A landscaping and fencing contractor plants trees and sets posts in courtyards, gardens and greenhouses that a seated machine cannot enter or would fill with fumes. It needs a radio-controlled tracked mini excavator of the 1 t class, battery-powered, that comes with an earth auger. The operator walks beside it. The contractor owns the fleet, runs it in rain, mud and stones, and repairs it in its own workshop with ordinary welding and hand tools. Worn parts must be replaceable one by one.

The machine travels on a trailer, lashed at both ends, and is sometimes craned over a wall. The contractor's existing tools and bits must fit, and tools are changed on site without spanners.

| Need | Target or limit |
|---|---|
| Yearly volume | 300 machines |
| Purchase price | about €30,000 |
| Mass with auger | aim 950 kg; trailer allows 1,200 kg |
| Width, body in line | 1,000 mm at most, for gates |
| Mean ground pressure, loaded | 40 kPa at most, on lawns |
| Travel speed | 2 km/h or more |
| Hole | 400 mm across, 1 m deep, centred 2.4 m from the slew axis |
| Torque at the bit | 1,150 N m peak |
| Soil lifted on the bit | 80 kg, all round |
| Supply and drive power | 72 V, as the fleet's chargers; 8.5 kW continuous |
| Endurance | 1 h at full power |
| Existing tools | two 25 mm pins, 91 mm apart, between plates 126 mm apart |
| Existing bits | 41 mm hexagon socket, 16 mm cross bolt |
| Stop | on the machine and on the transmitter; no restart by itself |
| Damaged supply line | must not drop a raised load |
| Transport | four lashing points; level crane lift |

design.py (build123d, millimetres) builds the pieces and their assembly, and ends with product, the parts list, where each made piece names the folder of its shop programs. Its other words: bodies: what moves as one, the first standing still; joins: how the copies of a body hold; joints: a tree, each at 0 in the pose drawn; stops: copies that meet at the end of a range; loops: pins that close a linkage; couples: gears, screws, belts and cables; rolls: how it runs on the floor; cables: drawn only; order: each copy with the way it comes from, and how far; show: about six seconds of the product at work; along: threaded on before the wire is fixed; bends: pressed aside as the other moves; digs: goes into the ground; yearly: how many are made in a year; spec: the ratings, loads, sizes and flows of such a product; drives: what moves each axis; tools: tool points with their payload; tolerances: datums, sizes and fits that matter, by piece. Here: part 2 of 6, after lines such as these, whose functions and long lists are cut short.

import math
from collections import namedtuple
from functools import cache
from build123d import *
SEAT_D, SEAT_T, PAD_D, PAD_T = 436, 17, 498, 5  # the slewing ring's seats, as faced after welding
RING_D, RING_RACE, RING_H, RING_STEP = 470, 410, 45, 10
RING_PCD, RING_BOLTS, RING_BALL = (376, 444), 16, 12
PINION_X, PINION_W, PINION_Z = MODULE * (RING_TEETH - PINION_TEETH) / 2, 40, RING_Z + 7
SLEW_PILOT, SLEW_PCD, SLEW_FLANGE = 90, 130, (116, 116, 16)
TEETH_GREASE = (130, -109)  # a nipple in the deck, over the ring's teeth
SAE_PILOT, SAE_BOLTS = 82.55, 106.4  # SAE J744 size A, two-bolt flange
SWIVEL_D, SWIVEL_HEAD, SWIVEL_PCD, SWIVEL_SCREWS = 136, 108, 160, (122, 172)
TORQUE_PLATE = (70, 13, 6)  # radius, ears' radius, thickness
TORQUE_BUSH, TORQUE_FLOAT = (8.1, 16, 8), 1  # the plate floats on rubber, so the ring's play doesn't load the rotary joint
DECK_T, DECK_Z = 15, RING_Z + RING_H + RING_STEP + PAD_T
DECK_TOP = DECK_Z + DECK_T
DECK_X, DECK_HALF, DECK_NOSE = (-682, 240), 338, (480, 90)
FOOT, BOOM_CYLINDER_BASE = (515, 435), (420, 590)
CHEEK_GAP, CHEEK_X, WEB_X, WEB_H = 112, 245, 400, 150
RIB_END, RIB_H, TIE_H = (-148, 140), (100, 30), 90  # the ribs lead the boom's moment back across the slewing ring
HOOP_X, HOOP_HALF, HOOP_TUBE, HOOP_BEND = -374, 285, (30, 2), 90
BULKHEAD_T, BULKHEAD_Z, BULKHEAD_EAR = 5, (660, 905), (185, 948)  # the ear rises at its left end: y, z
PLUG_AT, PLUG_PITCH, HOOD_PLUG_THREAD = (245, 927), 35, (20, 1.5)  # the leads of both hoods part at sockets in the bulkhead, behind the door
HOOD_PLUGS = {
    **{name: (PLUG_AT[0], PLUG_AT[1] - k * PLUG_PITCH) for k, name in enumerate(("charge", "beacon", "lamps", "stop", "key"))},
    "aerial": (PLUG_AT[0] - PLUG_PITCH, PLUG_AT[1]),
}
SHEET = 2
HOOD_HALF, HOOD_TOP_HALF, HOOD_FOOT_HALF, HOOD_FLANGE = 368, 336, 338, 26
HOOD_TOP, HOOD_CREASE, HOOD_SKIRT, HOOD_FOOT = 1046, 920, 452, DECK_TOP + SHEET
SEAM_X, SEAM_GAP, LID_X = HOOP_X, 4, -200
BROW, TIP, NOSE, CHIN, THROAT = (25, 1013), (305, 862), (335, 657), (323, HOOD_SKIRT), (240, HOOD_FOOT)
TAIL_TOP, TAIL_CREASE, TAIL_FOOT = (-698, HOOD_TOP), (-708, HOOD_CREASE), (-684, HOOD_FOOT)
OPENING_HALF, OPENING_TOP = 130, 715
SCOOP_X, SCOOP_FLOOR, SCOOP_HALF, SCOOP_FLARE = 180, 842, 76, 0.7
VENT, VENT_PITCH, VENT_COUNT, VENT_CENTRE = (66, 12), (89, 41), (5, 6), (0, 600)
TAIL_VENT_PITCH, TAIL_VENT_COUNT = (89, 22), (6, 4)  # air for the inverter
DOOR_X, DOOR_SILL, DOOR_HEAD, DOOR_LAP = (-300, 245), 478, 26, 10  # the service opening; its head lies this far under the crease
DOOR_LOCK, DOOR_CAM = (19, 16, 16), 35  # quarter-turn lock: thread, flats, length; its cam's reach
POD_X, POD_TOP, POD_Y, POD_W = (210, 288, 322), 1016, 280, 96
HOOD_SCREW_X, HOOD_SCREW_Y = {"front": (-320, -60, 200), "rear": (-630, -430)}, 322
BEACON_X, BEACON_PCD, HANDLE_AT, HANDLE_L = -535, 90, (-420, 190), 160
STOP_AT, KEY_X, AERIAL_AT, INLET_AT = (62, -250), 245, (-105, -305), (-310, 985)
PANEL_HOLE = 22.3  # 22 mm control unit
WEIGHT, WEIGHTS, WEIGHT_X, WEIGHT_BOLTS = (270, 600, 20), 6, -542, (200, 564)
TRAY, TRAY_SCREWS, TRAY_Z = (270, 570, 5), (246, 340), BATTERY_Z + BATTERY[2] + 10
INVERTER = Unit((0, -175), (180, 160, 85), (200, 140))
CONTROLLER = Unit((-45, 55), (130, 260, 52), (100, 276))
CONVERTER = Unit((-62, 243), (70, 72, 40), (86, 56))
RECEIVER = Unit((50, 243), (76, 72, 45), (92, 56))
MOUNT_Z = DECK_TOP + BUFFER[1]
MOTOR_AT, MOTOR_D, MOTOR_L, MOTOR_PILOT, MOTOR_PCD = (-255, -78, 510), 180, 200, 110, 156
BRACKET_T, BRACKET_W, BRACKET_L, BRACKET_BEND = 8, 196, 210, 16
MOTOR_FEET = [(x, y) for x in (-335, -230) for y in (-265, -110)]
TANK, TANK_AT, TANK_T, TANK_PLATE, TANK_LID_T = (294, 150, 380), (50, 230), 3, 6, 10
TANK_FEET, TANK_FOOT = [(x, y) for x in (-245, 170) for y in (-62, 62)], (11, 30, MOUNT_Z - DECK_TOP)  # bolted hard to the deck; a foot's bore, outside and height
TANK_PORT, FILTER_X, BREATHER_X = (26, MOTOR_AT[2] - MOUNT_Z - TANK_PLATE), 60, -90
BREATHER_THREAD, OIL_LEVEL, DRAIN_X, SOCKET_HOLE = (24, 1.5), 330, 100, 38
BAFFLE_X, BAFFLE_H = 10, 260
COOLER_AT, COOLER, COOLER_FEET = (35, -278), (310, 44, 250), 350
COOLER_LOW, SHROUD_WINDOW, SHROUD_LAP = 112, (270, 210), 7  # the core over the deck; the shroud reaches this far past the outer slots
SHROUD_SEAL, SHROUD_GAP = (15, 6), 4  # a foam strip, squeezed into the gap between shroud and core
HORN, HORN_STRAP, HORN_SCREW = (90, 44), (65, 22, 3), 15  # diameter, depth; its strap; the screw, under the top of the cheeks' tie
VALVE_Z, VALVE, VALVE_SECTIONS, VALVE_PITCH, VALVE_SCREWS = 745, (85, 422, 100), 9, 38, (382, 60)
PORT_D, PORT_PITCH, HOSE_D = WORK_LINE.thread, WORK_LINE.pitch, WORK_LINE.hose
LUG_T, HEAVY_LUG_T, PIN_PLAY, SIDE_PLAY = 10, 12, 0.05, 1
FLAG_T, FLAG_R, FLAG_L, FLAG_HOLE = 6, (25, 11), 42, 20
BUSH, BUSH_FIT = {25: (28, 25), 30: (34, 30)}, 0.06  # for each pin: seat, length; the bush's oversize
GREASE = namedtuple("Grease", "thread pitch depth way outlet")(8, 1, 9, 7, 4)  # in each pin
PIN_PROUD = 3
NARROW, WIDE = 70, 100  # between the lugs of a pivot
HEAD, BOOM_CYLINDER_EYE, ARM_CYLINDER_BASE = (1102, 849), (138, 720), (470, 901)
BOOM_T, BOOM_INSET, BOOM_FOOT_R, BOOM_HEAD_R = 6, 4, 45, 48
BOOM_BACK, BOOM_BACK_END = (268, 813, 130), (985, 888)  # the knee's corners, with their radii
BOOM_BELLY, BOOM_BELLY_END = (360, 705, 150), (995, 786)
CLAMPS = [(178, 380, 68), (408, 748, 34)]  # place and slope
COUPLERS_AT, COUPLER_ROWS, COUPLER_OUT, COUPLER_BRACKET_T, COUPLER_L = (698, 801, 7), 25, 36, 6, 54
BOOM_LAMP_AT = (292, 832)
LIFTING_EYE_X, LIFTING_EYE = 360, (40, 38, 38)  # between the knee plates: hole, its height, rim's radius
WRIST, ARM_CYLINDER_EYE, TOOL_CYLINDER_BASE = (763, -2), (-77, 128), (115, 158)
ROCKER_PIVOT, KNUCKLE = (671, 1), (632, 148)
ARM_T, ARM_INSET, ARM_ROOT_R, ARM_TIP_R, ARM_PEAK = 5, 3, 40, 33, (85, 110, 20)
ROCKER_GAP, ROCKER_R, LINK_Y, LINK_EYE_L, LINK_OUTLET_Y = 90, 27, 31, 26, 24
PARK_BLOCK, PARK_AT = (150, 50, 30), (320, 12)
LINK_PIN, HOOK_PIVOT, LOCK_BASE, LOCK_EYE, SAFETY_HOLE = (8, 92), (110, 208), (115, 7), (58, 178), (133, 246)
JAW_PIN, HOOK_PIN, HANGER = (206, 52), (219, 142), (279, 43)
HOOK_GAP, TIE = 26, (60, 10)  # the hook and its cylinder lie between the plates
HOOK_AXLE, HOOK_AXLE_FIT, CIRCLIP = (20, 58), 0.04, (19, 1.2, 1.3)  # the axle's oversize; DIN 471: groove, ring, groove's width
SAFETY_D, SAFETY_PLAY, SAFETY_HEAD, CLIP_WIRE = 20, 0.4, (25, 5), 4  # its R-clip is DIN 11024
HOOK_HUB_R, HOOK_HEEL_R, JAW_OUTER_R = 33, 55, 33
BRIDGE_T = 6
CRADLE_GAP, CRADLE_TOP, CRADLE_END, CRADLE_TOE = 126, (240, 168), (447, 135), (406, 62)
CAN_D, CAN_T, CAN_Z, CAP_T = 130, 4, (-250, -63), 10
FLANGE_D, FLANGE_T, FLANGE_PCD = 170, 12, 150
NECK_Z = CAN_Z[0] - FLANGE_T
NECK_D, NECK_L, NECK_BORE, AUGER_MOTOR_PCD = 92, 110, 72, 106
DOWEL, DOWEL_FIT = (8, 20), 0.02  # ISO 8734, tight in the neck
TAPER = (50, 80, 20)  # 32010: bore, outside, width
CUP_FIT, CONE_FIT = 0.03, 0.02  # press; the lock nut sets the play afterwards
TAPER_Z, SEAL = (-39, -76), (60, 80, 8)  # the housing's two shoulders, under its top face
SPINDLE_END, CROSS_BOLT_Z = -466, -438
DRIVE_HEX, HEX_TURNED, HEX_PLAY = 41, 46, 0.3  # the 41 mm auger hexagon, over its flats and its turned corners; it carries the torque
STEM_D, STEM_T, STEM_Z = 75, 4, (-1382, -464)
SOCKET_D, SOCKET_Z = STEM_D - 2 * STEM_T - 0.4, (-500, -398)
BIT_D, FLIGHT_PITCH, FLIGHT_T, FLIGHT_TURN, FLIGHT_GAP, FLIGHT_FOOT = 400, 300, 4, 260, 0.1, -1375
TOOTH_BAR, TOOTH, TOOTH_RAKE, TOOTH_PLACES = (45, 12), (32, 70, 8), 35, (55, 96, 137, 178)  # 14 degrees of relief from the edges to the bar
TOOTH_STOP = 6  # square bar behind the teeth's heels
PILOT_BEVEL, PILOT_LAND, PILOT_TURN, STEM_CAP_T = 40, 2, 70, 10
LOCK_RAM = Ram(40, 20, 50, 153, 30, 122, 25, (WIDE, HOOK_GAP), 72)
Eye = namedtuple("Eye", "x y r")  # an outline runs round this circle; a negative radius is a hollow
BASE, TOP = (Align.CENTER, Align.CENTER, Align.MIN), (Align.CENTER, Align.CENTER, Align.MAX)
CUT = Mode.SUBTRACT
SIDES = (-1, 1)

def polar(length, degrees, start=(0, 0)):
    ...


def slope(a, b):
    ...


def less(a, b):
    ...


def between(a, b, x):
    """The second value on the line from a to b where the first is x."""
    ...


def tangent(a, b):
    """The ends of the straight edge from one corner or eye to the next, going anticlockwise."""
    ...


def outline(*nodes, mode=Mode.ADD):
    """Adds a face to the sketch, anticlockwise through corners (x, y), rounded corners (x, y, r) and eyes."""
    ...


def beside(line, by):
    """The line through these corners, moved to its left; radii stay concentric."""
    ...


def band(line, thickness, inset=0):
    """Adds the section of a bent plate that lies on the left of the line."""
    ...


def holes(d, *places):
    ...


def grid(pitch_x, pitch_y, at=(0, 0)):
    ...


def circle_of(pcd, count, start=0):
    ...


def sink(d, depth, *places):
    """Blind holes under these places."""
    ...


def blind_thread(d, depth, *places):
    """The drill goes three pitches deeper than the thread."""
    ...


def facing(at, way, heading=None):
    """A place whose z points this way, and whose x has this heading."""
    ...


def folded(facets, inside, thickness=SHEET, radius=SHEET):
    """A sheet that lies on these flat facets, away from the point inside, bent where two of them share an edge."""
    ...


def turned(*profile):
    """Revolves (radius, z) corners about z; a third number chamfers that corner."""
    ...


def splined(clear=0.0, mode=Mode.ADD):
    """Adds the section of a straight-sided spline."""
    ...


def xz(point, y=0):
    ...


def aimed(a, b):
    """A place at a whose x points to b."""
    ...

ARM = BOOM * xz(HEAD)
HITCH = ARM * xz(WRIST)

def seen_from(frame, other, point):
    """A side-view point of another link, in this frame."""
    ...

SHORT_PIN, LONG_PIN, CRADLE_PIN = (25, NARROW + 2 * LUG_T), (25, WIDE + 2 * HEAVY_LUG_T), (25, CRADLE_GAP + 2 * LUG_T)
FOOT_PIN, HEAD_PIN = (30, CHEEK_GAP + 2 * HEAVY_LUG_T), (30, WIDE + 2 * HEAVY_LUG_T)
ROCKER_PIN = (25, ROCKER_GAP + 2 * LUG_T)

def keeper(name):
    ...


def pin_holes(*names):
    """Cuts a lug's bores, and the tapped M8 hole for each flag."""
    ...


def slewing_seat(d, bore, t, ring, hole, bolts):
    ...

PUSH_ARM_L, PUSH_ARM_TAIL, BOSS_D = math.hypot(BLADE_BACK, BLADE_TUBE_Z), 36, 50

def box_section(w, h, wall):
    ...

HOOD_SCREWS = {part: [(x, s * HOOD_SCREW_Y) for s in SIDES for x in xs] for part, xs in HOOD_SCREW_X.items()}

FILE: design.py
DECK_BOLTS = circle_of(RING_PCD[1], RING_BOLTS, 180 / RING_BOLTS)  # the ribs pass between them
SLEW_SCREWS, PAD_HOLE = circle_of(SLEW_PCD, 4, 45), 14
DECK_THREADS = {
    8: [*MOTOR_FEET, *[(COOLER_AT[0] + s * COOLER_FEET / 2, COOLER_AT[1]) for s in SIDES], *[(0, s * SWIVEL_SCREWS[1] / 2) for s in SIDES]],
    10: [(TANK_AT[0] + x, TANK_AT[1] + y) for x, y in TANK_FEET],
    12: [*grid(*WEIGHT_BOLTS, (WEIGHT_X, 0)), *[(PINION_X + x, y) for x, y in SLEW_SCREWS]],
}


def make_deck():
    (x0, x1), (nose, half) = DECK_X, DECK_NOSE
    with BuildPart() as deck:
        with BuildSketch():
            right = [(x0, -DECK_HALF, 10), (x1, -DECK_HALF, 10), (x1, -OPENING_HALF - 30, 30), (nose, -half, 15)]
            outline(*right, *[(x, -y, r) for x, y, r in right[::-1]])
            holes(SWIVEL_D + 6, (0, 0))
            holes(SLEW_PILOT, (PINION_X, 0))
            holes(GREASE.thread, TEETH_GREASE)
            holes(13, *DECK_BOLTS)
            holes(50, (TANK_AT[0] + DRAIN_X, TANK_AT[1]))  # under the tank's drain plug
            holes(20, ((CHEEK_X + WEB_X) / 2, 0))  # lets water out between the cheeks
            holes(6.6, *HOOD_SCREWS["front"], *HOOD_SCREWS["rear"])
            for d, places in DECK_THREADS.items():
                holes(d, *places)
        extrude(amount=DECK_T)
    return deck.part


def make_deck_pad():
    """Hangs under the deck, and is faced once the ribs and cheeks are welded on."""
    return slewing_seat(PAD_D, RING_RACE, PAD_T, RING_D, PAD_HOLE, DECK_BOLTS)


def make_cheek():
    with BuildPart() as cheek:
        with BuildSketch(Plane.XZ):
            outline((CHEEK_X, DECK_TOP), (DECK_NOSE[0] - 5, DECK_TOP), Eye(*FOOT, 50), Eye(*BOOM_CYLINDER_BASE, 44), (CHEEK_X, DECK_TOP + RIB_H[0]))
            pin_holes("foot", "boom base")
        extrude(amount=HEAVY_LUG_T / 2, both=True)
    return cheek.part


def between_cheeks(height):
    with BuildPart() as web:
        with BuildSketch(Plane.YZ):
            Rectangle(CHEEK_GAP, height, align=(Align.CENTER, Align.MIN))
        extrude(amount=HEAVY_LUG_T / 2, both=True)
    return web.part


def make_cheek_web():
    return between_cheeks(WEB_H)


def make_cheek_tie():
    with BuildPart() as tie:
        add(between_cheeks(TIE_H))
        sink(8, HEAVY_LUG_T, facing((HEAVY_LUG_T / 2, 0, TIE_H - HORN_SCREW), (1, 0, 0)))
    return tie.part


RIB_START = (CHEEK_X, (CHEEK_GAP + HEAVY_LUG_T) / 2)
RIB_HEADING = slope(RIB_START, RIB_END)


def make_deck_rib():
    """From the cheek's back edge; its splay opens the vee for the butt weld."""
    length = round(math.dist(RIB_START, RIB_END))
    with BuildPart() as rib:
        with BuildSketch(Plane.XZ):
            outline((0, 0), (length, 0), (length, RIB_H[1], 10), (90, RIB_H[0], 60), (0, RIB_H[0]))
        extrude(amount=HEAVY_LUG_T / 2, both=True)
    return rib.part


HOOP_H = HOOD_TOP - DECK_TOP - HOOP_TUBE[0] / 2


def make_hoop():
    with BuildPart() as hoop:
        with BuildLine(Plane.YZ):
            FilletPolyline((-HOOP_HALF, 0), (-HOOP_HALF, HOOP_H), (HOOP_HALF, HOOP_H), (HOOP_HALF, 0), radius=HOOP_BEND)
        with BuildSketch():
            with Locations((0, -HOOP_HALF)):
                box_section(HOOP_TUBE[0], *HOOP_TUBE)
        sweep()
    return hoop.part


def make_bulkhead():
    foot, top, ear = (z - VALVE_Z for z in (*BULKHEAD_Z, BULKHEAD_EAR[1]))
    corners = (-HOOP_HALF, foot), (HOOP_HALF, foot), (HOOP_HALF, ear), (BULKHEAD_EAR[0], ear), (BULKHEAD_EAR[0], top), (-HOOP_HALF, top)
    with BuildPart() as plate:
        with BuildSketch(Plane.YZ):
            outline(*[(*corner, 5) for corner in corners])
            holes(9, *grid(*VALVE_SCREWS))
            holes(HOOD_PLUG_THREAD[0], *[(y, z - VALVE_Z) for y, z in HOOD_PLUGS.values()])
        extrude(amount=-BULKHEAD_T)
    return plate.part


def make_torque_plate():
    r, ear, t = TORQUE_PLATE
    with BuildPart() as plate:
        with BuildSketch():
            outline(Eye(0, -SWIVEL_SCREWS[1] / 2, ear), Eye(0, 0, r), Eye(0, SWIVEL_SCREWS[1] / 2, ear), Eye(0, 0, r))
            holes(SWIVEL_HEAD + 1, (0, 0))
            holes(TORQUE_BUSH[1], *[(0, s * SWIVEL_SCREWS[1] / 2) for s in SIDES])
            holes(6.6, *circle_of(SWIVEL_SCREWS[0], 2, 90))
        extrude(amount=t)
    return plate.part


def make_rear_weight():
    with BuildPart() as plate:
        with BuildSketch():
            RectangleRounded(*WEIGHT[:2], 15)
            holes(16, *grid(*WEIGHT_BOLTS))
        extrude(amount=WEIGHT[2])
    return plate.part


UNITS = (INVERTER, CONTROLLER, CONVERTER, RECEIVER)
UNIT_SCREWS = [p for unit in UNITS for p in grid(*unit.screws, unit.at)]


def make_tray():
    with BuildPart() as tray:
        with BuildSketch():
            RectangleRounded(*TRAY[:2], 10)
            holes(9, *grid(*TRAY_SCREWS))
            holes(5, *UNIT_SCREWS)
        extrude(amount=TRAY[2])
    return tray.part


def make_motor_bracket():
    """From the middle of the motor's flange."""
    floor = MOUNT_Z - MOTOR_AT[2]
    with BuildPart() as bracket:
        with BuildSketch(Plane.YZ):
            band([(-BRACKET_L, floor), (BRACKET_T, floor, BRACKET_BEND + BRACKET_T), (BRACKET_T, MOTOR_D / 2)], BRACKET_T)
        extrude(amount=BRACKET_W / 2, both=True)
        with BuildSketch(Plane.XZ):
            Circle(MOTOR_PILOT / 2 + 0.2)
            with Locations(circle_of(MOTOR_PCD, 4, 45)):
                Circle(5.5)
        extrude(amount=-BRACKET_T, mode=CUT)
        sink(9, BRACKET_T, *[(*less(p, MOTOR_AT), floor + BRACKET_T) for p in MOTOR_FEET])
    return bracket.part


SOCKET_THREAD, TANK_SOCKET = (33, 2), (50, 16)
SUCTION_THREAD, SUCTION_SOCKET = (60, 2), (75, 16)
SUCTION_PORT, LEVEL_PORT = (facing((-TANK[0] / 2, TANK_PORT[0], z), (-1, 0, 0)) for z in (TANK_PORT[1], OIL_LEVEL))


def make_tank_front():
    """One side and one end of the oil tank."""
    x, y = TANK[0] / 2, TANK[1] / 2
    with BuildPart() as wall:
        with BuildSketch():
            band([(x - TANK_T, y), (-x, y, 2 * TANK_T), (-x, -y + TANK_T)], TANK_T)
        extrude(amount=TANK[2])
    return wall.part


def make_tank_back():
    """Its level eye faces the rear, and is read through the door."""
    with BuildPart() as wall:
        add(make_tank_front())
        sink(SUCTION_THREAD[0] + 3, TANK_T, SUCTION_PORT)
        sink(SOCKET_HOLE, TANK_T, LEVEL_PORT)
    return wall.part


def make_tank_baffle():
    """Returning oil rises over it and sheds its air before it reaches the strainer; the cut corners let the tank drain."""
    half, corner = TANK[1] / 2 - TANK_T - 0.5, 15
    with BuildPart() as plate:
        with BuildSketch(Plane.YZ):
            outline((corner - half, 0), (half - corner, 0), (half, corner), (half, BAFFLE_H), (-half, BAFFLE_H), (-half, corner))
        extrude(amount=TANK_T)
    return plate.part


def make_tank_floor():
    with BuildPart() as plate:
        with BuildSketch():
            back, front = TANK_FEET[0][0], TANK_FEET[-1][0]
            with Locations(((back + front) / 2, 0)):
                RectangleRounded(front - back + TANK_FOOT[1] + 6, TANK[1] + 8, 8)
            holes(TANK_FOOT[0], *TANK_FEET)
            holes(SOCKET_HOLE, (DRAIN_X, 0))
        extrude(amount=-TANK_PLATE)
    return plate.part


def make_tank_foot():
    """Welded under the floor, which it lifts over the slewing ring's bolts."""
    bore, outside, height = TANK_FOOT
    with BuildPart() as foot:
        add(turned((bore / 2, 0), (outside / 2, 0), (outside / 2, height, 1), (bore / 2, height)))
    return foot.part


FILTER_SCREWS = [(FILTER_X + s * 46, 0) for s in SIDES]


def make_tank_lid():
    with BuildPart() as plate:
        with BuildSketch():
            RectangleRounded(TANK[0] + 8, TANK[1] + 8, 8)
            holes(66, (FILTER_X, 0))
            holes(8, *FILTER_SCREWS)
            holes(BREATHER_THREAD[0], (BREATHER_X, 0))
        extrude(amount=-TANK_LID_T)
    return plate.part


def welded_socket(thread, size):
    bore, r, length = thread[0] / 2, size[0] / 2, size[1]
    with BuildPart() as socket:
        add(turned((bore, 0), (r, 0, 1), (r, length, 1), (bore, length)))
    return socket.part


def make_tank_socket():
    return welded_socket(SOCKET_THREAD, TANK_SOCKET)


def make_suction_socket():
    return welded_socket(SUCTION_THREAD, SUCTION_SOCKET)


# ---------------------------------------------------------------- hood
HOOD_INSIDE = (-300, 0, 700)
FRONT_X, REAR_X = SEAM_X + SEAM_GAP / 2, SEAM_X - SEAM_GAP / 2
BROW_HALF = HOOD_HALF - (HOOD_HALF - HOOD_TOP_HALF) * (BROW[1] - between((LID_X, HOOD_CREASE), TIP, BROW[0])) / (HOOD_TOP - HOOD_CREASE)
TAIL_SKIRT = (between(TAIL_CREASE[::-1], TAIL_FOOT[::-1], HOOD_SKIRT), HOOD_SKIRT)
SCOOP_BACK, SCOOP_LIP = (SCOOP_X, between(BROW, TIP, SCOOP_X)), (between(TIP[::-1], NOSE[::-1], SCOOP_FLOOR), SCOOP_FLOOR)
CLINCH_HOLE = 8.75  # self-clinching nut M6


def at_y(point, y):
    return point[0], y, point[1]


def scoop_edge(point, side):
    return at_y(point, side * (SCOOP_HALF + SCOOP_FLARE * (point[1] - SCOOP_FLOOR)))


def on_hood(a, b, x, y):
    """A place on the outside of the facet that runs forward from a to b."""
    return xz((x, between(a, b, x)), y) * Rot(0, -slope(a, b), 0) * Pos(0, 0, SHEET)


STOP_PLACE, AERIAL_PLACE = on_hood(BROW, TIP, *STOP_AT), on_hood((LID_X, HOOD_TOP), BROW, *AERIAL_AT)
INLET_PLACE = on_hood(TAIL_CREASE, TAIL_TOP, between(TAIL_CREASE[::-1], TAIL_TOP[::-1], INLET_AT[1]), INLET_AT[0])
KEY_PLACE, BEACON_PLACE = Pos(KEY_X, 0, SCOOP_FLOOR), Pos(BEACON_X, 0, HOOD_TOP + SHEET)
LAMP_WIRE_X, GROMMET_HOLE, GROMMET_BORE = 262, 20, 15
GROMMETS = [on_hood(BROW, TIP, LAMP_WIRE_X, s * POD_Y) for s in SIDES]


def flank(profile, skirt, foot, screws):
    """A right side of the hood: the wall, the skirt that leans in under it, and the flange that stands on the deck."""
    skirt_line, foot_line = [(x, -HOOD_HALF, HOOD_SKIRT) for x in skirt], [(x, -HOOD_FOOT_HALF, HOOD_FOOT) for x in foot]
    rim = [(x, HOOD_FLANGE - HOOD_FOOT_HALF, HOOD_FOOT) for x in foot]
    with BuildPart() as side:
        add(folded([skirt_line + [at_y(p, -HOOD_HALF) for p in profile], skirt_line + foot_line[::-1], foot_line + rim[::-1]], HOOD_INSIDE))
        sink(CLINCH_HOLE, SHEET, *[(x, -HOOD_SCREW_Y, HOOD_FOOT) for x in screws])
    return side.part


@cache
def front_flank():
    return flank([NOSE, TIP, (LID_X, HOOD_CREASE), (FRONT_X, HOOD_CREASE)], (FRONT_X, CHIN[0]), (FRONT_X, THROAT[0]), HOOD_SCREW_X["front"])


def side_vents(mode=Mode.ADD):
    with Locations(VENT_CENTRE), GridLocations(*VENT_PITCH, *VENT_COUNT):
        SlotOverall(*VENT, mode=mode)


def make_side_panel_right():
    with BuildPart() as panel:
        add(front_flank())
        with BuildSketch(Plane.XZ.offset(HOOD_HALF)):
            side_vents()
        extrude(amount=SHEET, mode=CUT)
    return panel.part


SHROUD_MOUTH = (COOLER_AT[0], COOLER_AT[1] - COOLER[1] / 2 - SHROUD_GAP, DECK_TOP + COOLER_LOW + COOLER[2] / 2)


def make_cooler_shroud():
    """Flares from the cooler's core to all the slots of the right side, so that no hot air turns back under the hood.
    It is welded to the panel and lifts off with it"""
    (x, y, z), (w, _, h), relief, seam = SHROUD_MOUTH, COOLER, 2 * SHEET, 0.2
    span = ((VENT_COUNT[0] - 1) * VENT_PITCH[0] + VENT[0]) / 2 + SHROUD_LAP
    mouth = lambda i, j, dx, dz: (x + i * (w / 2 - dx), y - SHEET, z + j * (h / 2 - dz))
    rim = lambda i, j, dz: (VENT_CENTRE[0] + i * span, -HOOD_HALF, z + j * (h / 2 - dz))
    corner = lambda i, j, dz: tuple(0.9 * Vector(mouth(i, j, 0, dz)) + 0.1 * Vector(rim(i, j, dz)))  # where the bends' relief ends and the welded seam begins
    wall = lambda ends, dx, dz, gap: [mouth(*e, dx, dz) for e in ends] + [corner(*ends[1], gap), *[rim(*e, gap) for e in ends[::-1]], corner(*ends[0], gap)]
    walls = [facet for s in SIDES for facet in (wall([(-s, -s), (s, -s)], relief, 0, 0), wall([(s, -s), (s, s)], 0, relief, seam))]
    with BuildPart() as shroud:
        add(folded([[p for facet in walls for p in facet[:2]], *walls], (x, -HOOD_HALF, z)))
        with BuildSketch(Plane.XZ.offset(-y)):
            with Locations((x, z)):
                RectangleRounded(*SHROUD_WINDOW, 8)
        extrude(amount=SHEET, mode=CUT)
    return shroud.part


DOOR_LOCK_AT = (DOOR_X[1] - DOOR_CAM + 8, 770)


def door_outline(lap):
    """Adds the service opening, grown by this much; its head follows the hood's crease."""
    back, front, sill, drop, r = DOOR_X[0] - lap, DOOR_X[1] + lap, DOOR_SILL - lap, DOOR_HEAD - lap, 10 + lap
    crease = between((LID_X, HOOD_CREASE), TIP, front)
    outline((back, sill, r), (front, sill, r), (front, crease - drop, r), (LID_X, HOOD_CREASE - drop), (back, HOOD_CREASE - drop, r))


def make_side_panel_left():
    with BuildPart() as panel:
        add(front_flank().mirror(Plane.XZ))
        with BuildSketch(Plane.XZ.offset(-HOOD_HALF)):
            door_outline(0)
        extrude(amount=-SHEET, mode=CUT)
    return panel.part


def make_service_door():
    """Opens on the level eye, the filler, the filter, the valve bank and the plugs of both hoods' leads."""
    d, flats, _ = DOOR_LOCK
    with BuildSketch(mode=Mode.PRIVATE) as lock_hole:
        Circle(d / 2 + 0.1)
        Rectangle(2 * d, flats + 0.2, mode=Mode.INTERSECT)
    with BuildPart() as door:
        with BuildSketch(Plane.XZ.offset(-HOOD_HALF - SHEET)):
            door_outline(DOOR_LAP)
            side_vents(CUT)
            with Locations(DOOR_LOCK_AT):
                add(lock_hole.sketch, mode=CUT)
        extrude(amount=-SHEET)
    return door.part


def make_tail_side_right():
    return flank([(REAR_X, HOOD_CREASE), TAIL_CREASE], (TAIL_SKIRT[0], REAR_X), (TAIL_FOOT[0], REAR_X), HOOD_SCREW_X["rear"])


def make_tail_side_left():
    return mirror(make_tail_side_right(), Plane.XZ)


def roof(top, shoulder):
    """A top facet between two (point, half width) edges, with a shoulder folded down to these points on each side."""
    edges = {s: [at_y(p, s * half) for p, half in top] for s in SIDES}
    return folded([edges[-1] + edges[1][::-1], *[edges[s] + [at_y(p, s * HOOD_HALF) for p in shoulder] for s in SIDES]], HOOD_INSIDE)


def make_lid():
    with BuildPart() as lid:
        add(roof([((x, HOOD_TOP), HOOD_TOP_HALF) for x in (FRONT_X, LID_X)], [(LID_X, HOOD_CREASE), (FRONT_X, HOOD_CREASE)]))
    return lid.part


def make_brow():
    with BuildPart() as brow:
        add(roof([((LID_X, HOOD_TOP), HOOD_TOP_HALF), (BROW, BROW_HALF)], [TIP, (LID_X, HOOD_CREASE)]))
        sink(12.5, SHEET, AERIAL_PLACE)
    return brow.part


HANDLE_SCREWS = [(HANDLE_AT[0], s * HANDLE_AT[1] + e * HANDLE_L / 2) for s in SIDES for e in SIDES]


def make_tail_lid():
    with BuildPart() as lid:
        add(roof([(TAIL_TOP, HOOD_TOP_HALF), ((REAR_X, HOOD_TOP), HOOD_TOP_HALF)], [(REAR_X, HOOD_CREASE), TAIL_CREASE]))
        sink(16, SHEET, BEACON_PLACE)
        sink(6.6, SHEET, *[BEACON_PLACE * Pos(*p) for p in circle_of(BEACON_PCD, 3)], *[(*p, HOOD_TOP + SHEET) for p in HANDLE_SCREWS])
    return lid.part


def make_tail_panel():
    right = [(TAIL_CREASE, HOOD_HALF), (TAIL_SKIRT, HOOD_HALF), (TAIL_FOOT, HOOD_FOOT_HALF)]
    wall = [at_y(p, -half) for p, half in right] + [at_y(p, half) for p, half in right[::-1]]
    with BuildPart() as panel:
        add(folded([wall, [wall[0], wall[-1], at_y(TAIL_TOP, HOOD_TOP_HALF), at_y(TAIL_TOP, -HOOD_TOP_HALF)]], HOOD_INSIDE))
        sink(PANEL_HOLE, SHEET, INLET_PLACE)
        with BuildSketch(Plane(INLET_PLACE * Pos(0, -INLET_AT[0]) * Rot(0, 0, 90))):
            with GridLocations(*TAIL_VENT_PITCH, *TAIL_VENT_COUNT):
                SlotOverall(*VENT)
        extrude(amount=-SHEET, mode=CUT)
    return panel.part


def make_nose():
    lintel = (between(TIP[::-1], NOSE[::-1], OPENING_TOP), OPENING_TOP)
    top = {s: [at_y(BROW, s * BROW_HALF), at_y(TIP, s * HOOD_HALF), scoop_edge(TIP, s), scoop_edge(SCOOP_BACK, s)] for s in SIDES}
    front = {
        s: [
            scoop_edge(SCOOP_LIP, s), scoop_edge(TIP, s), at_y(TIP, s * HOOD_HALF), at_y(NOSE, s * HOOD_HALF),
            at_y(NOSE, s * OPENING_HALF), at_y(lintel, s * OPENING_HALF)
        ]
        for s in SIDES
    }
    rows = [(NOSE, HOOD_HALF), (CHIN, HOOD_HALF), (THROAT, HOOD_FOOT_HALF)]
    legs = [[at_y(a, s * OPENING_HALF), at_y(a, s * wa), at_y(b, s * wb), at_y(b, s * OPENING_HALF)] for s in SIDES for (a, wa), (b, wb) in zip(rows, rows[1:])]
    with BuildPart() as nose:
        add(folded([top[-1] + top[1][::-1], front[-1] + front[1][::-1], *legs], HOOD_INSIDE))
        sink(PANEL_HOLE, SHEET, STOP_PLACE)
        sink(GROMMET_HOLE, SHEET, *GROMMETS)
        sink(8, SHEET, *[on_hood(NOSE, CHIN, between(NOSE[::-1], CHIN[::-1], z), s * (OPENING_HALF + 28)) for s in SIDES for z in (565, 620)])
    return nose.part


def make_scoop():
    floor = {s: [at_y((SCOOP_X, SCOOP_FLOOR), s * SCOOP_HALF), at_y(SCOOP_LIP, s * SCOOP_HALF)] for s in SIDES}
    corner = [polar(3, slope(TIP, p), TIP) for p in (NOSE, BROW)]
    with BuildPart() as scoop:
        add(folded([floor[-1] + floor[1][::-1], *[floor[s] + [scoop_edge(p, s) for p in (*corner, SCOOP_BACK)] for s in SIDES]], (KEY_X, 0, HOOD_TOP)))
        sink(PANEL_HOLE, SHEET, KEY_PLACE)
    return scoop.part


def make_scoop_back():
    with BuildPart() as back:
        with BuildSketch(Plane.YZ.offset(SCOOP_X)):
            outline(*[scoop_edge(p, s)[1:] for p, s in ((SCOOP_LIP, -1), (SCOOP_LIP, 1), (SCOOP_BACK, 1), (SCOOP_BACK, -1))])
        extrude(amount=-SHEET)
    return back.part


def pod_foot(x):
    return x, between(BROW, TIP, x) + SHEET / math.cos(math.radians(slope(BROW, TIP)))


LAMP_Z, LAMP_SCREWS = POD_TOP - 48, 50


def pod_wall(side, back, top):
    toe, peak = POD_X[1:]
    return [at_y(p, side * POD_W / 2) for p in ((back, top), (peak, top), pod_foot(toe), pod_foot(back))]


def make_lamp_pod():
    """Roof and right wall of a lamp's hood."""
    right, left = (pod_wall(s, POD_X[0], POD_TOP) for s in SIDES)
    with BuildPart() as pod:
        add(folded([right[:2] + left[1::-1], right], (POD_X[1], 0, LAMP_Z)))
    return pod.part


def make_pod_back():
    """Back and left wall."""
    right, left = (pod_wall(s, POD_X[0], POD_TOP) for s in SIDES)
    low = pod_foot(POD_X[0] - SHEET)[1]
    foot = [(*wall[0][:2], low) for wall in (left, right)]
    with BuildPart() as back:
        add(folded([[right[0], left[0], *foot], [*left[:3], foot[0]]], (POD_X[1], 0, LAMP_Z)))
        sink(6.6, SHEET, *[facing((POD_X[0] - SHEET, s * LAMP_SCREWS / 2, LAMP_Z), (-1, 0, 0)) for s in SIDES])
    return back.part


# ---------------------------------------------------------------- pins and bosses
def grease_mouth(size):
    """Where a pin has its nipple: in the far end, or at the flag if a wall or a nut is in the way there."""
    return Pos(0, 0, FLAG_T) if size in (SHORT_PIN, ROCKER_PIN) else facing((0, 0, -size[1] - PIN_PROUD), (0, 0, -1), (1, 0, 0))


def grease_outlets(size):
    """Their heights: one in the middle, and on a rocker's pin one more under each outer bush."""
    return [k * LINK_OUTLET_Y - size[1] / 2 for k in ((-1, 0, 1) if size == ROCKER_PIN else (0,))]


def grease_depth(size):
    return max(abs(z - grease_mouth(size).position.Z) for z in grease_outlets(size)) + GREASE.outlet / 2


def grease_way(size):
    """From the M8 x 1 nipple along the axis, and out toward +x."""
    sink(GREASE.thread, GREASE.depth, grease_mouth(size))
    sink(GREASE.way, grease_depth(size), grease_mouth(size))
    sink(GREASE.outlet, size[0] / 2, *[facing((size[0] / 2, 0, z), (1, 0, 0)) for z in grease_outlets(size)])


def flag_end(r):
    spigot = FLAG_HOLE / 2 - 0.1
    return (r, 0), (spigot, 0), (spigot, FLAG_T, 1), (0, FLAG_T)


def flag_pin(size):
    """Hangs from z = 0, where its flag sits."""
    r, end = (size[0] - PIN_PLAY) / 2, -size[1] - PIN_PROUD
    with BuildPart() as pin:
        add(turned((0, end), (r, end, 1.5), *flag_end(r)))
        grease_way(size)
    return pin.part


def make_short_pin():
    return flag_pin(SHORT_PIN)


def make_long_pin():
    return flag_pin(LONG_PIN)


def make_cradle_pin():
    return flag_pin(CRADLE_PIN)


def make_foot_pin():
    return flag_pin(FOOT_PIN)


def make_head_pin():
    return flag_pin(HEAD_PIN)


def make_pin_flag():
    with BuildPart() as flag:
        with BuildSketch():
            outline(Eye(0, 0, FLAG_R[0]), Eye(FLAG_L, 0, FLAG_R[1]))
            holes(FLAG_HOLE, (0, 0))
            holes(9, (FLAG_L, 0))
        extrude(amount=FLAG_T)
    return flag.part


LINK_SHOULDER, STUD_D, STUD_L, LINK_WASHER = -ROCKER_PIN[1] - 0.2, 16, 28, (17, 45, 5)


def make_link_pin():
    """Both rockers ride on its journal. The lock nut clamps a hardened washer on the pin's own shoulder, so it cannot pinch the pivot."""
    r, end = (ROCKER_PIN[0] - PIN_PLAY) / 2, LINK_SHOULDER - STUD_L
    with BuildPart() as pin:
        add(turned((0, end), (STUD_D / 2, end, 1.5), (STUD_D / 2, LINK_SHOULDER), (r, LINK_SHOULDER, 0.5), *flag_end(r)))
        grease_way(ROCKER_PIN)
    return pin.part


Boss = namedtuple("Boss", "d length pin")
FOOT_BOSS, ARM_BOSS = Boss(2 * (BOOM_FOOT_R - BOOM_INSET - BOOM_T), CHEEK_GAP - SIDE_PLAY, 30), Boss(2 * (ARM_ROOT_R - ARM_INSET - ARM_T), WIDE - SIDE_PLAY, 30)
WIDE_BOSS, BLADE_BOSS, HANGER_BOSS = (Boss(BOSS_D, gap - SIDE_PLAY, 25) for gap in (WIDE, NARROW, CRADLE_GAP))
ROCKER_BOSS, LINK_EYE = Boss(45, ROCKER_GAP - SIDE_PLAY, 25), Boss(45, LINK_EYE_L, 25)


def boss(size):
    bore, r, half = BUSH[size.pin][0] / 2, size.d / 2, size.length / 2
    with BuildPart() as tube:
        add(turned((bore, -half, 1), (r, -half, 1), (r, half, 1), (bore, half, 1)))
    return tube.part


def make_foot_boss():
    return boss(FOOT_BOSS)


def make_arm_boss():
    return boss(ARM_BOSS)


def make_wide_boss():
    return boss(WIDE_BOSS)


def make_blade_boss():
    return boss(BLADE_BOSS)


def make_hanger_boss():
    return boss(HANGER_BOSS)


def make_rocker_boss():
    return boss(ROCKER_BOSS)


def make_link_eye():
    return boss(LINK_EYE)


def boss_hole(size, at):
    holes(size.d + 0.3, at)


# ---------------------------------------------------------------- boom
BOOM_FOOT = Eye(0, 0, BOOM_FOOT_R)
BELLY_LINE = [tangent(BOOM_FOOT, BOOM_BELLY[:2])[0], BOOM_BELLY, BOOM_BELLY_END]
BACK_LINE = [BOOM_BACK_END, BOOM_BACK, tangent(BOOM_BACK[:2], BOOM_FOOT)[1]]
BOOM_INNER = WIDE - 2 * BOOM_T
BOOM_LAMP_SCREWS = [(BOOM_LAMP_AT[0] - 42, BOOM_LAMP_AT[1] + s * 11 - 8) for s in SIDES]


def make_boom_side():
    with BuildPart() as side:
        with BuildSketch(Plane.XZ):
            outline(BOOM_FOOT, BOOM_BELLY, BOOM_BELLY_END, BOOM_BACK_END, BOOM_BACK)
            boss_hole(FOOT_BOSS, (0, 0))
            holes(6, *[c[:2] for c in CLAMPS])
        extrude(amount=BOOM_T / 2, both=True)
    return side.part


def make_boom_back():
    with BuildPart() as strip:
        with BuildSketch(Plane.XZ):
            band(BACK_LINE, BOOM_T, BOOM_INSET)
        extrude(amount=BOOM_INNER / 2, both=True)
    return strip.part


def make_boom_belly():
    with BuildPart() as strip:
        with BuildSketch(Plane.XZ):
            band(BELLY_LINE, BOOM_T, BOOM_INSET)
        extrude(amount=BOOM_INNER / 2, both=True)
    return strip.part


def boom_rib_place(x):
    """A rib stands square on the belly, at this x."""
    belly = beside(BELLY_LINE, BOOM_INSET + BOOM_T)[1:]
    return aimed((x, between(*belly, x)), belly[1])


def boom_rib(x):
    back = [seen_from(boom_rib_place(x), Pos(), p) for p in beside(BACK_LINE, BOOM_INSET + BOOM_T)[:2]]
    with BuildPart() as rib:
        with BuildSketch(Plane.YZ):
            Rectangle(BOOM_INNER, round(between(*back, BOOM_T) - 0.06, 1), align=(Align.CENTER, Align.MIN))
            holes(8, (0, 40))  # vent
        extrude(amount=BOOM_T)
    return rib.part


KNEE_RIB_X, END_RIB_X = 470, 978


def make_knee_rib():
    return boom_rib(KNEE_RIB_X)


def make_end_rib():
    return boom_rib(END_RIB_X)

def make_knee_plate():
    """Carries the eye of the boom cylinder and the base of the arm cylinder."""
    with BuildPart() as plate:
        with BuildSketch(Plane.XZ):
            outline(
                Eye(*BOOM_CYLINDER_EYE, 34), (190, 600, 12), (232, 600, 12), (308, 790, 90), (545, 822, 8), (545, 848, 12),
                Eye(*ARM_CYLINDER_BASE, 38), (345, 914, 120), (270, 872, 100), (170, 828, 70)
            )
            pin_holes("boom eye", "arm base")
            holes(6, *BOOM_LAMP_SCREWS)
        extrude(amount=HEAVY_LUG_T / 2, both=True)
    return plate.part


def make_lifting_eye():
    """Stands across the boom's back. With the boom raised and slewed away from the blade, the centre of mass lies
    between this eye and the blade's two, and the machine hangs level on three slings from a lifting beam."""
    hole, height, r = LIFTING_EYE
    with BuildPart() as lug:
        with BuildSketch(Plane.YZ):
            outline((-WIDE / 2, 0), (WIDE / 2, 0), (WIDE / 2, height + 10), Eye(0, height, r), (-WIDE / 2, height + 10))
            holes(hole, (0, height))
        extrude(amount=HEAVY_LUG_T / 2, both=True)
    return lug.part


def make_fork_plate():
    with BuildPart() as plate:
        with BuildSketch(Plane.XZ):
            outline((930, 787, 10), Eye(*HEAD, BOOM_HEAD_R), (922, 873, 10), (880, 825, 15))
            pin_holes("head")
        extrude(amount=HEAVY_LUG_T / 2, both=True)
    return plate.part


def make_coupler_bracket():
    """Stands on the boom's side, with the couplers' axes along x."""
    half = COUPLER_ROWS + 20
    with BuildPart() as plate:
        with BuildSketch(Plane.YZ):
            outline((-half, 0), (half, 0), (half, COUPLER_OUT + 20, 15), (-half, COUPLER_OUT + 20, 15))
            holes(17, *[(s * COUPLER_ROWS, COUPLER_OUT) for s in SIDES])
        extrude(amount=-COUPLER_BRACKET_T)
    return plate.part


# ---------------------------------------------------------------- arm and tool linkage
ARM_ROOT, ARM_TIP = Eye(0, 0, ARM_ROOT_R), Eye(*WRIST, ARM_TIP_R)
ARM_BELLY_LINE = list(tangent(ARM_ROOT, ARM_TIP))
ARM_BACK_LINE = [tangent(ARM_TIP, ARM_PEAK[:2])[0], ARM_PEAK, tangent(ARM_PEAK[:2], ARM_ROOT)[1]]
ARM_INNER = NARROW - 2 * ARM_T
PARK_SCREWS = [(PARK_AT[0] + s * 56, PARK_AT[1]) for s in SIDES]
LINK_END = seen_from(ARM, HITCH, LINK_PIN)
THUMB_X, PARK_SOCKETS, PARK_DEPTH, PARK_HOLE = 215, (-20, 20), 14, 5.5


def make_arm_side():
    with BuildPart() as side:
        with BuildSketch(Plane.XZ):
            outline(ARM_ROOT, ARM_TIP, ARM_PEAK)
            boss_hole(ARM_BOSS, (0, 0))
            boss_hole(WIDE_BOSS, WRIST)
            boss_hole(ROCKER_BOSS, ROCKER_PIVOT)
            holes(5, *PARK_SCREWS)
        extrude(amount=ARM_T / 2, both=True)
    return side.part


def make_arm_back():
    with BuildPart() as strip:
        with BuildSketch(Plane.XZ):
            band(ARM_BACK_LINE, ARM_T, ARM_INSET)
        extrude(amount=ARM_INNER / 2, both=True)
    return strip.part


def make_arm_belly():
    with BuildPart() as strip:
        with BuildSketch():
            Rectangle(round(math.dist(*ARM_BELLY_LINE)), ARM_INNER, align=(Align.MIN, Align.CENTER))
            holes(6, (THUMB_X + 200, 0))  # vent and drain
        extrude(amount=ARM_T)
    return strip.part


def make_heel_plate():
    with BuildPart() as plate:
        with BuildSketch(Plane.XZ):
            outline(Eye(0, 0, 44), (150, -24, 20), (240, 66, 15), (205, 108, 40), Eye(*TOOL_CYLINDER_BASE, 32), (0, 188, 120), Eye(*ARM_CYLINDER_EYE, 32))
            outline((-58, 84, 10), (28, 56, 12), (40, 142, 12), mode=CUT)
            boss_hole(ARM_BOSS, (0, 0))
            pin_holes("arm eye", "tool base")
        extrude(amount=LUG_T / 2, both=True)
    return plate.part


def make_thumb_lug():
    """Hangs under the arm's belly."""
    with BuildPart() as lug:
        with BuildSketch(Plane.XZ):
            outline((-60, 0), Eye(16, -36, 26), (45, 0))
            holes(20, (16, -36))
        extrude(amount=LUG_T / 2, both=True)
    return lug.part


def make_parking_block():
    """Its two blind G 3/8 sockets keep the plugs that shut a hose while it is off its port."""
    length, height, t = PARK_BLOCK
    with BuildPart() as block:
        Box(length, height, t, align=BASE)
        sink(PARK_HOLE, t, *[(*less(p, PARK_AT), t) for p in PARK_SCREWS])
        blind_thread(PORT_D, PARK_DEPTH, *[(x, 0, t) for x in PARK_SOCKETS])
    return block.part


def make_rocker():
    top = less(KNUCKLE, ROCKER_PIVOT)
    with BuildPart() as rocker:
        with BuildSketch(Plane.XZ):
            outline(Eye(0, 0, ROCKER_R), (-27, 72, 70), Eye(*top, ROCKER_R), (-70, 55, 110))
            holes(ROCKER_PIN[0], (0, 0), top)
            holes(8, *[less(keeper(name), ROCKER_PIVOT) for name in ("rocker", "knuckle")])
        extrude(amount=LUG_T / 2, both=True)
    return rocker.part


def make_link_plate():
    end = less(LINK_END, KNUCKLE)
    with BuildPart() as link:
        with BuildSketch(Plane.XZ):
            outline(Eye(0, 0, 31), (62, -18, 50), Eye(*end, 33), (92, 36, 90))
            boss_hole(LINK_EYE, (0, 0))
            boss_hole(WIDE_BOSS, end)
        extrude(amount=LUG_T / 2, both=True)
    return link.part


# ---------------------------------------------------------------- quick hitch and cradle
LOCK_PORT = polar(LOCK_RAM.port, slope(LOCK_BASE, LOCK_EYE) - 2.5, LOCK_BASE)  # in the middle of the cylinder's swing
JAW_R = CRADLE_PIN[0] / 2 + 0.25


def make_hitch_plate():
    """The cradle's lower pin drops into the jaw; its upper pin then swings back into the notch, where the hook closes over it."""
    (jx, jz), (hx, hz) = JAW_PIN, HOOK_PIN
    with BuildPart() as plate:
        with BuildSketch(Plane.XZ):
            outline(
                Eye(0, 0, 32), (71, -17, 60), (150, -22, 25), (178, 14, 20),
                Eye(jx, jz, JAW_OUTER_R), (jx + JAW_OUTER_R, jz + 16, 4), (jx + JAW_R + 1, jz + 16, 4), Eye(jx, jz, -JAW_R), (jx - JAW_R, jz + 46, 10),
                (hx + 10, hz - 30, 5), (hx + 10, hz - JAW_R - 3.5, 4), Eye(hx, hz, -JAW_R), (hx + 4, hz + JAW_R + 1, 3),
                (200, 190, 30), (181, 280, 12), (133, 289, 30), (79, 273, 20), (10, 159, 60), Eye(*LINK_PIN, 32),
            )
            pin_holes("wrist", "link", "hook", "lock base")
            holes(36, LOCK_PORT)
            holes(SAFETY_D + SAFETY_PLAY, SAFETY_HOLE)
        extrude(amount=HEAVY_LUG_T / 2, both=True)
    return plate.part


def make_hitch_tie():
    with BuildPart() as tie:
        with BuildSketch():
            Rectangle(TIE[0], WIDE)
        extrude(amount=TIE[1] / 2, both=True)
    return tie.part


def make_hook_plate():
    """From its pivot. The claw's tip runs within 4 degrees of a circle about the pivot, so the pin cannot push it open.
    Its heel meets the safety pin within 2 degrees; the claw would need 12 to let go."""
    pin, eye = less(HOOK_PIN, HOOK_PIVOT), less(LOCK_EYE, HOOK_PIVOT)
    reach, heading = math.hypot(*pin), slope((0, 0), pin)
    heel = slope(HOOK_PIVOT, SAFETY_HOLE) - math.degrees(math.asin((SAFETY_D / 2 + 1) / math.dist(HOOK_PIVOT, SAFETY_HOLE)))
    with BuildPart() as hook:
        with BuildSketch(Plane.XZ):
            outline(
                Eye(*eye, 19), (15, -40, 80), (*polar(reach - 24, heading - 5), 6), Eye(*pin, -JAW_R),
                (*polar(reach + JAW_R + 2, heading - 7), 3), (*polar(reach + 30, heading - 6), 6), Eye(*pin, 33),
                (*polar(HOOK_HEEL_R, heel), 3), polar(HOOK_HUB_R + 0.5, heel), Eye(0, 0, HOOK_HUB_R),
            )
            boss_hole(WIDE_BOSS, (0, 0))
            holes(HOOK_AXLE[0], eye)
        extrude(amount=HEAVY_LUG_T / 2, both=True)
    return hook.part


GROOVE_Z = HOOK_GAP / 2 + HEAVY_LUG_T + 0.3


def make_hook_axle():
    """Pressed into the hook's plates, through the lock cylinder's eye, with a circlip on each end."""
    r, half, root, (near, far) = (HOOK_AXLE[0] + HOOK_AXLE_FIT) / 2, HOOK_AXLE[1] / 2, CIRCLIP[0] / 2, (GROOVE_Z, GROOVE_Z + CIRCLIP[2])
    upper = [(r, near), (root, near), (root, far), (r, far), (r, half, 0.5), (0, half)]
    with BuildPart() as pin:
        add(turned(*[(x, -z, *edge) for x, z, *edge in upper[::-1]], *upper))
    return pin.part


CLIP_HOLE, CLIP_Z = CLIP_WIRE + 0.5, -LONG_PIN[1] - CLIP_WIRE
SAFETY_END = CLIP_Z - 12


def make_safety_pin():
    """Hangs from its head at z = 0; it goes through both hitch plates, behind the hook's heel."""
    r, (head, h) = SAFETY_D / 2, SAFETY_HEAD
    with BuildPart() as pin:
        add(turned((0, SAFETY_END), (r, SAFETY_END, 3), (r, 0), (head / 2, 0), (head / 2, h, 1), (0, h)))
        sink(CLIP_HOLE, SAFETY_D, facing((r, 0, CLIP_Z), (1, 0, 0)))
    return pin.part


def make_cradle_plate():
    with BuildPart() as plate:
        with BuildSketch(Plane.XZ):
            outline(
                Eye(*JAW_PIN, 32), (235, 12, 20), Eye(*HANGER, 32), (324, 70, 30), (330, 112, 12), (402, 102, 10), (*CRADLE_TOE, 5),
                (CRADLE_END[0], CRADLE_TOE[1], 5), (*CRADLE_END, 8), (*CRADLE_TOP, 20), Eye(*HOOK_PIN, 27)
            )
            pin_holes("jaw", "latch", "hanger")
        extrude(amount=LUG_T / 2, both=True)
    return plate.part


def make_cradle_bridge():
    """Joins the cradle's arms; the drive lies against its end when the auger is carried level."""
    back, corner = [polar(run, slope(CRADLE_END, CRADLE_TOP), CRADLE_END) for run in (150, 0)]
    with BuildPart() as bridge:
        with BuildSketch(Plane.XZ):
            band([(CRADLE_END[0], CRADLE_TOE[1] + 8), (*corner, 24), back], BRIDGE_T, 6)
        extrude(amount=CRADLE_GAP / 2, both=True)
    return bridge.part


# ---------------------------------------------------------------- auger
AUGER_PORT_Z, CAN_HOLE, NECK_HOLE, PILOT_DEPTH = (-156, -215), 34, 9, 7
EAR_Y = 32


def make_hanger_ear():
    with BuildPart() as ear:
        with BuildSketch(Plane.XZ):
            outline((-42, CAN_Z[1] + CAP_T), (42, CAN_Z[1] + CAP_T), Eye(0, 0, 35))
            boss_hole(HANGER_BOSS, (0, 0))
        extrude(amount=HEAVY_LUG_T / 2, both=True)
    return ear.part


def make_can_cap():
    with BuildPart() as cap:
        Cylinder(CAN_D / 2 - 1, CAP_T, align=BASE)
    return cap.part


def make_can():
    with BuildPart() as can:
        with BuildSketch(Plane.XY.offset(CAN_Z[0])):
            Circle(CAN_D / 2)
            Circle(CAN_D / 2 - CAN_T, mode=CUT)
        extrude(amount=CAN_Z[1] - CAN_Z[0])
        sink(CAN_HOLE, 20, *[facing((-CAN_D / 2, 0, z), (-1, 0, 0)) for z in AUGER_PORT_Z])
    return can.part


FLANGE_SCREWS, AUGER_MOTOR_SCREWS = circle_of(FLANGE_PCD, 6, 30), circle_of(AUGER_MOTOR_PCD, 8)  # the motor's are grade 12.9, at 40 N m, and hold it by friction
FLANGE_DOWELS = circle_of(FLANGE_PCD, 2)  # they carry the motor's torque into the can


def make_can_flange():
    with BuildPart() as flange:
        with BuildSketch():
            Circle(FLANGE_D / 2)
            Circle(CAN_D / 2 - CAN_T + 2, mode=CUT)
            holes(8, *FLANGE_SCREWS)
            holes(DOWEL[0] + DOWEL_FIT, *FLANGE_DOWELS)
        extrude(amount=FLANGE_T)
    return flange.part


def make_neck():
    """Bearing housing, packed with grease, hanging from z = 0; the motor's SAE pilot centres in its top and closes it."""
    seat, (upper, lower) = (TAPER[1] - CUP_FIT) / 2, TAPER_Z
    with BuildPart() as neck:
        add(turned(
            (seat, -NECK_L, 1), (NECK_D / 2, -NECK_L, 2), (NECK_D / 2, -FLANGE_T), (FLANGE_D / 2, -FLANGE_T, 1), (FLANGE_D / 2, 0, 1),
            (SAE_PILOT / 2, 0, 0.5), (SAE_PILOT / 2, -PILOT_DEPTH), (seat, -PILOT_DEPTH, 0.5), (seat, upper),
            (NECK_BORE / 2, upper), (NECK_BORE / 2, lower), (seat, lower),
        ))
        sink(NECK_HOLE, FLANGE_T, *FLANGE_SCREWS, *AUGER_MOTOR_SCREWS)
        sink(DOWEL[0] - DOWEL_FIT, FLANGE_T, *FLANGE_DOWELS)
    return neck.part


CROSS_HOLE, SPLINE_RELIEF = 17, (39, 6)  # the flats meet before the bolt does; the undercut into which the spline's tool runs out
SPINDLE_TOP, SPINDLE_COLLAR, SPINDLE_SOCKET = -8, (TAPER_Z[1] - TAPER[2], SOCKET_Z[1] - NECK_Z), 44
SPINDLE_THREAD = (TAPER[0], 1.5, TAPER_Z[0] + TAPER[2])  # for lock nut KM10: diameter, pitch, where it ends


def make_spindle():
    """From the neck's top face."""
    seat, collar, end, low = (TAPER[0] + CONE_FIT) / 2, SEAL[0] / 2, HEX_TURNED / 2, SPINDLE_END - NECK_Z
    with BuildPart() as spindle:
        add(turned(
            (0, low), (end, low, 3), (end, SPINDLE_COLLAR[1]), (collar, SPINDLE_COLLAR[1], 1), (collar, SPINDLE_COLLAR[0], 1),
            (seat, SPINDLE_COLLAR[0]), (seat, SPINDLE_TOP, 1), (0, SPINDLE_TOP)
        ))
        with BuildSketch(Plane.XY.offset(low)):
            Circle(collar)
            RegularPolygon(DRIVE_HEX / 2, 6, major_radius=False, mode=CUT)
        extrude(amount=SPINDLE_COLLAR[1] - low, mode=CUT)
        with BuildSketch(Plane.XY.offset(SPINDLE_TOP)):
            splined()
        extrude(amount=-SPINDLE_SOCKET, mode=CUT)
        sink(*SPLINE_RELIEF, (0, 0, SPINDLE_TOP - SPINDLE_SOCKET))
        with Locations((0, 0, CROSS_BOLT_Z - NECK_Z)):
            Cylinder(CROSS_HOLE / 2, SOCKET_D, rotation=(90, 0, 0), mode=CUT)
    return spindle.part


SOCKET_BORE, SOCKET_RELIEF, SOCKET_LEAD = DRIVE_HEX - 0.5, 50, 4  # bored before the hexagon is broached; opened out below the spindle's end; the lead-in


def make_bit_socket():
    bore, relief, (foot, top) = SOCKET_BORE / 2, SOCKET_RELIEF / 2, SOCKET_Z
    with BuildPart() as socket:
        add(turned((relief, foot), (SOCKET_D / 2, foot, 1), (SOCKET_D / 2, top, 2), (bore, top, SOCKET_LEAD), (bore, SPINDLE_END), (relief, SPINDLE_END)))
        hexagon(DRIVE_HEX + HEX_PLAY, top - SPINDLE_END, SPINDLE_END, CUT)
        with Locations((0, 0, CROSS_BOLT_Z)):
            Cylinder(CROSS_HOLE / 2, 2 * SOCKET_D, rotation=(90, 0, 0), mode=CUT)
    return socket.part


def make_bit_stem():
    with BuildPart() as stem:
        with BuildSketch(Plane.XY.offset(STEM_Z[0])):
            Circle(STEM_D / 2)
            Circle(STEM_D / 2 - STEM_T, mode=CUT)
        extrude(amount=STEM_Z[1] - STEM_Z[0])
    return stem.part


FLIGHT_R = (STEM_D / 2 + 0.2, BIT_D / 2)


def flight_face(side, radii=FLIGHT_R):
    """The upper or lower face of the flight in the plane through the axis; an even thickness stands taller where the helix is steep."""
    steps = [radii[0] * (radii[1] / radii[0]) ** (k / 8) for k in range(9)]
    return [(r, side * FLIGHT_T / 2 * math.hypot(1, FLIGHT_PITCH / (2 * math.pi * r))) for r in steps]


def helicoid(lower, upper, turn):
    """What lies between two lines in the plane through the axis, swept up the flight's right-hand helix."""
    with BuildPart() as flight:
        with BuildSketch(Plane.XZ):
            with BuildLine():
                under, over = Spline(*lower), Spline(*upper)
                Line(under @ 0, over @ 0)
                Line(under @ 1, over @ 1)
            make_face()
        with BuildLine():
            Helix(FLIGHT_PITCH, FLIGHT_PITCH * turn / 360, FLIGHT_R[0])
        sweep(is_frenet=True)
    return flight.part


def make_flight():
    """One pressed length, less the root gap of its butt weld, rising from +x at z = 0."""
    return helicoid(flight_face(-1), flight_face(1), FLIGHT_TURN - FLIGHT_GAP)


def make_tooth_bar():
    """x runs out from the auger's axis; y runs up the rake, to the flight. Its inner end is hollowed to lie on the stem."""
    r, width = STEM_D / 2, TOOTH_BAR[0]
    hollow = r / math.cos(math.radians(TOOTH_RAKE)) ** 2
    with BuildPart() as bar:
        with BuildSketch():
            outline((r / 2, 0), (r / 2, -width), (BIT_D / 2 - 2, -width), (BIT_D / 2 - 2, 0))
            holes(2 * hollow, (r - hollow, 0))
            holes(10, *[(x, -width / 2) for x in TOOTH_PLACES])
        extrude(amount=-TOOTH_BAR[1])
    return bar.part


TOOTH_BEVEL, TOOTH_HEEL = 30, 16


def make_tooth():
    """From its screw; the edge lies toward -y."""
    width, length, t = TOOTH
    tip = TOOTH_HEEL - length
    with BuildPart() as tooth:
        with BuildSketch(Plane.YZ):
            outline((tip, 0), (TOOTH_HEEL, 0), (TOOTH_HEEL, t), (tip + t / math.tan(math.radians(TOOTH_BEVEL)), t))
        extrude(amount=width / 2, both=True)
        sink(10.5, t, (0, 0, t))
    return tooth.part


STOP_ENDS = (TOOTH_PLACES[0] - TOOTH[0] / 2, TOOTH_PLACES[-1] + TOOTH[0] / 2)


def make_tooth_stop():
    """Takes the teeth's thrust, and keeps each from turning on its bolt."""
    with BuildPart() as bar:
        with BuildSketch(Plane.YZ.offset(STOP_ENDS[0])):
            Rectangle(TOOTH_STOP, TOOTH_STOP)
        extrude(amount=STOP_ENDS[1] - STOP_ENDS[0])
    return bar.part


def make_stem_cap():
    with BuildPart() as cap:
        Cylinder(STEM_D / 2 - 1, STEM_CAP_T, align=TOP)
    return cap.part
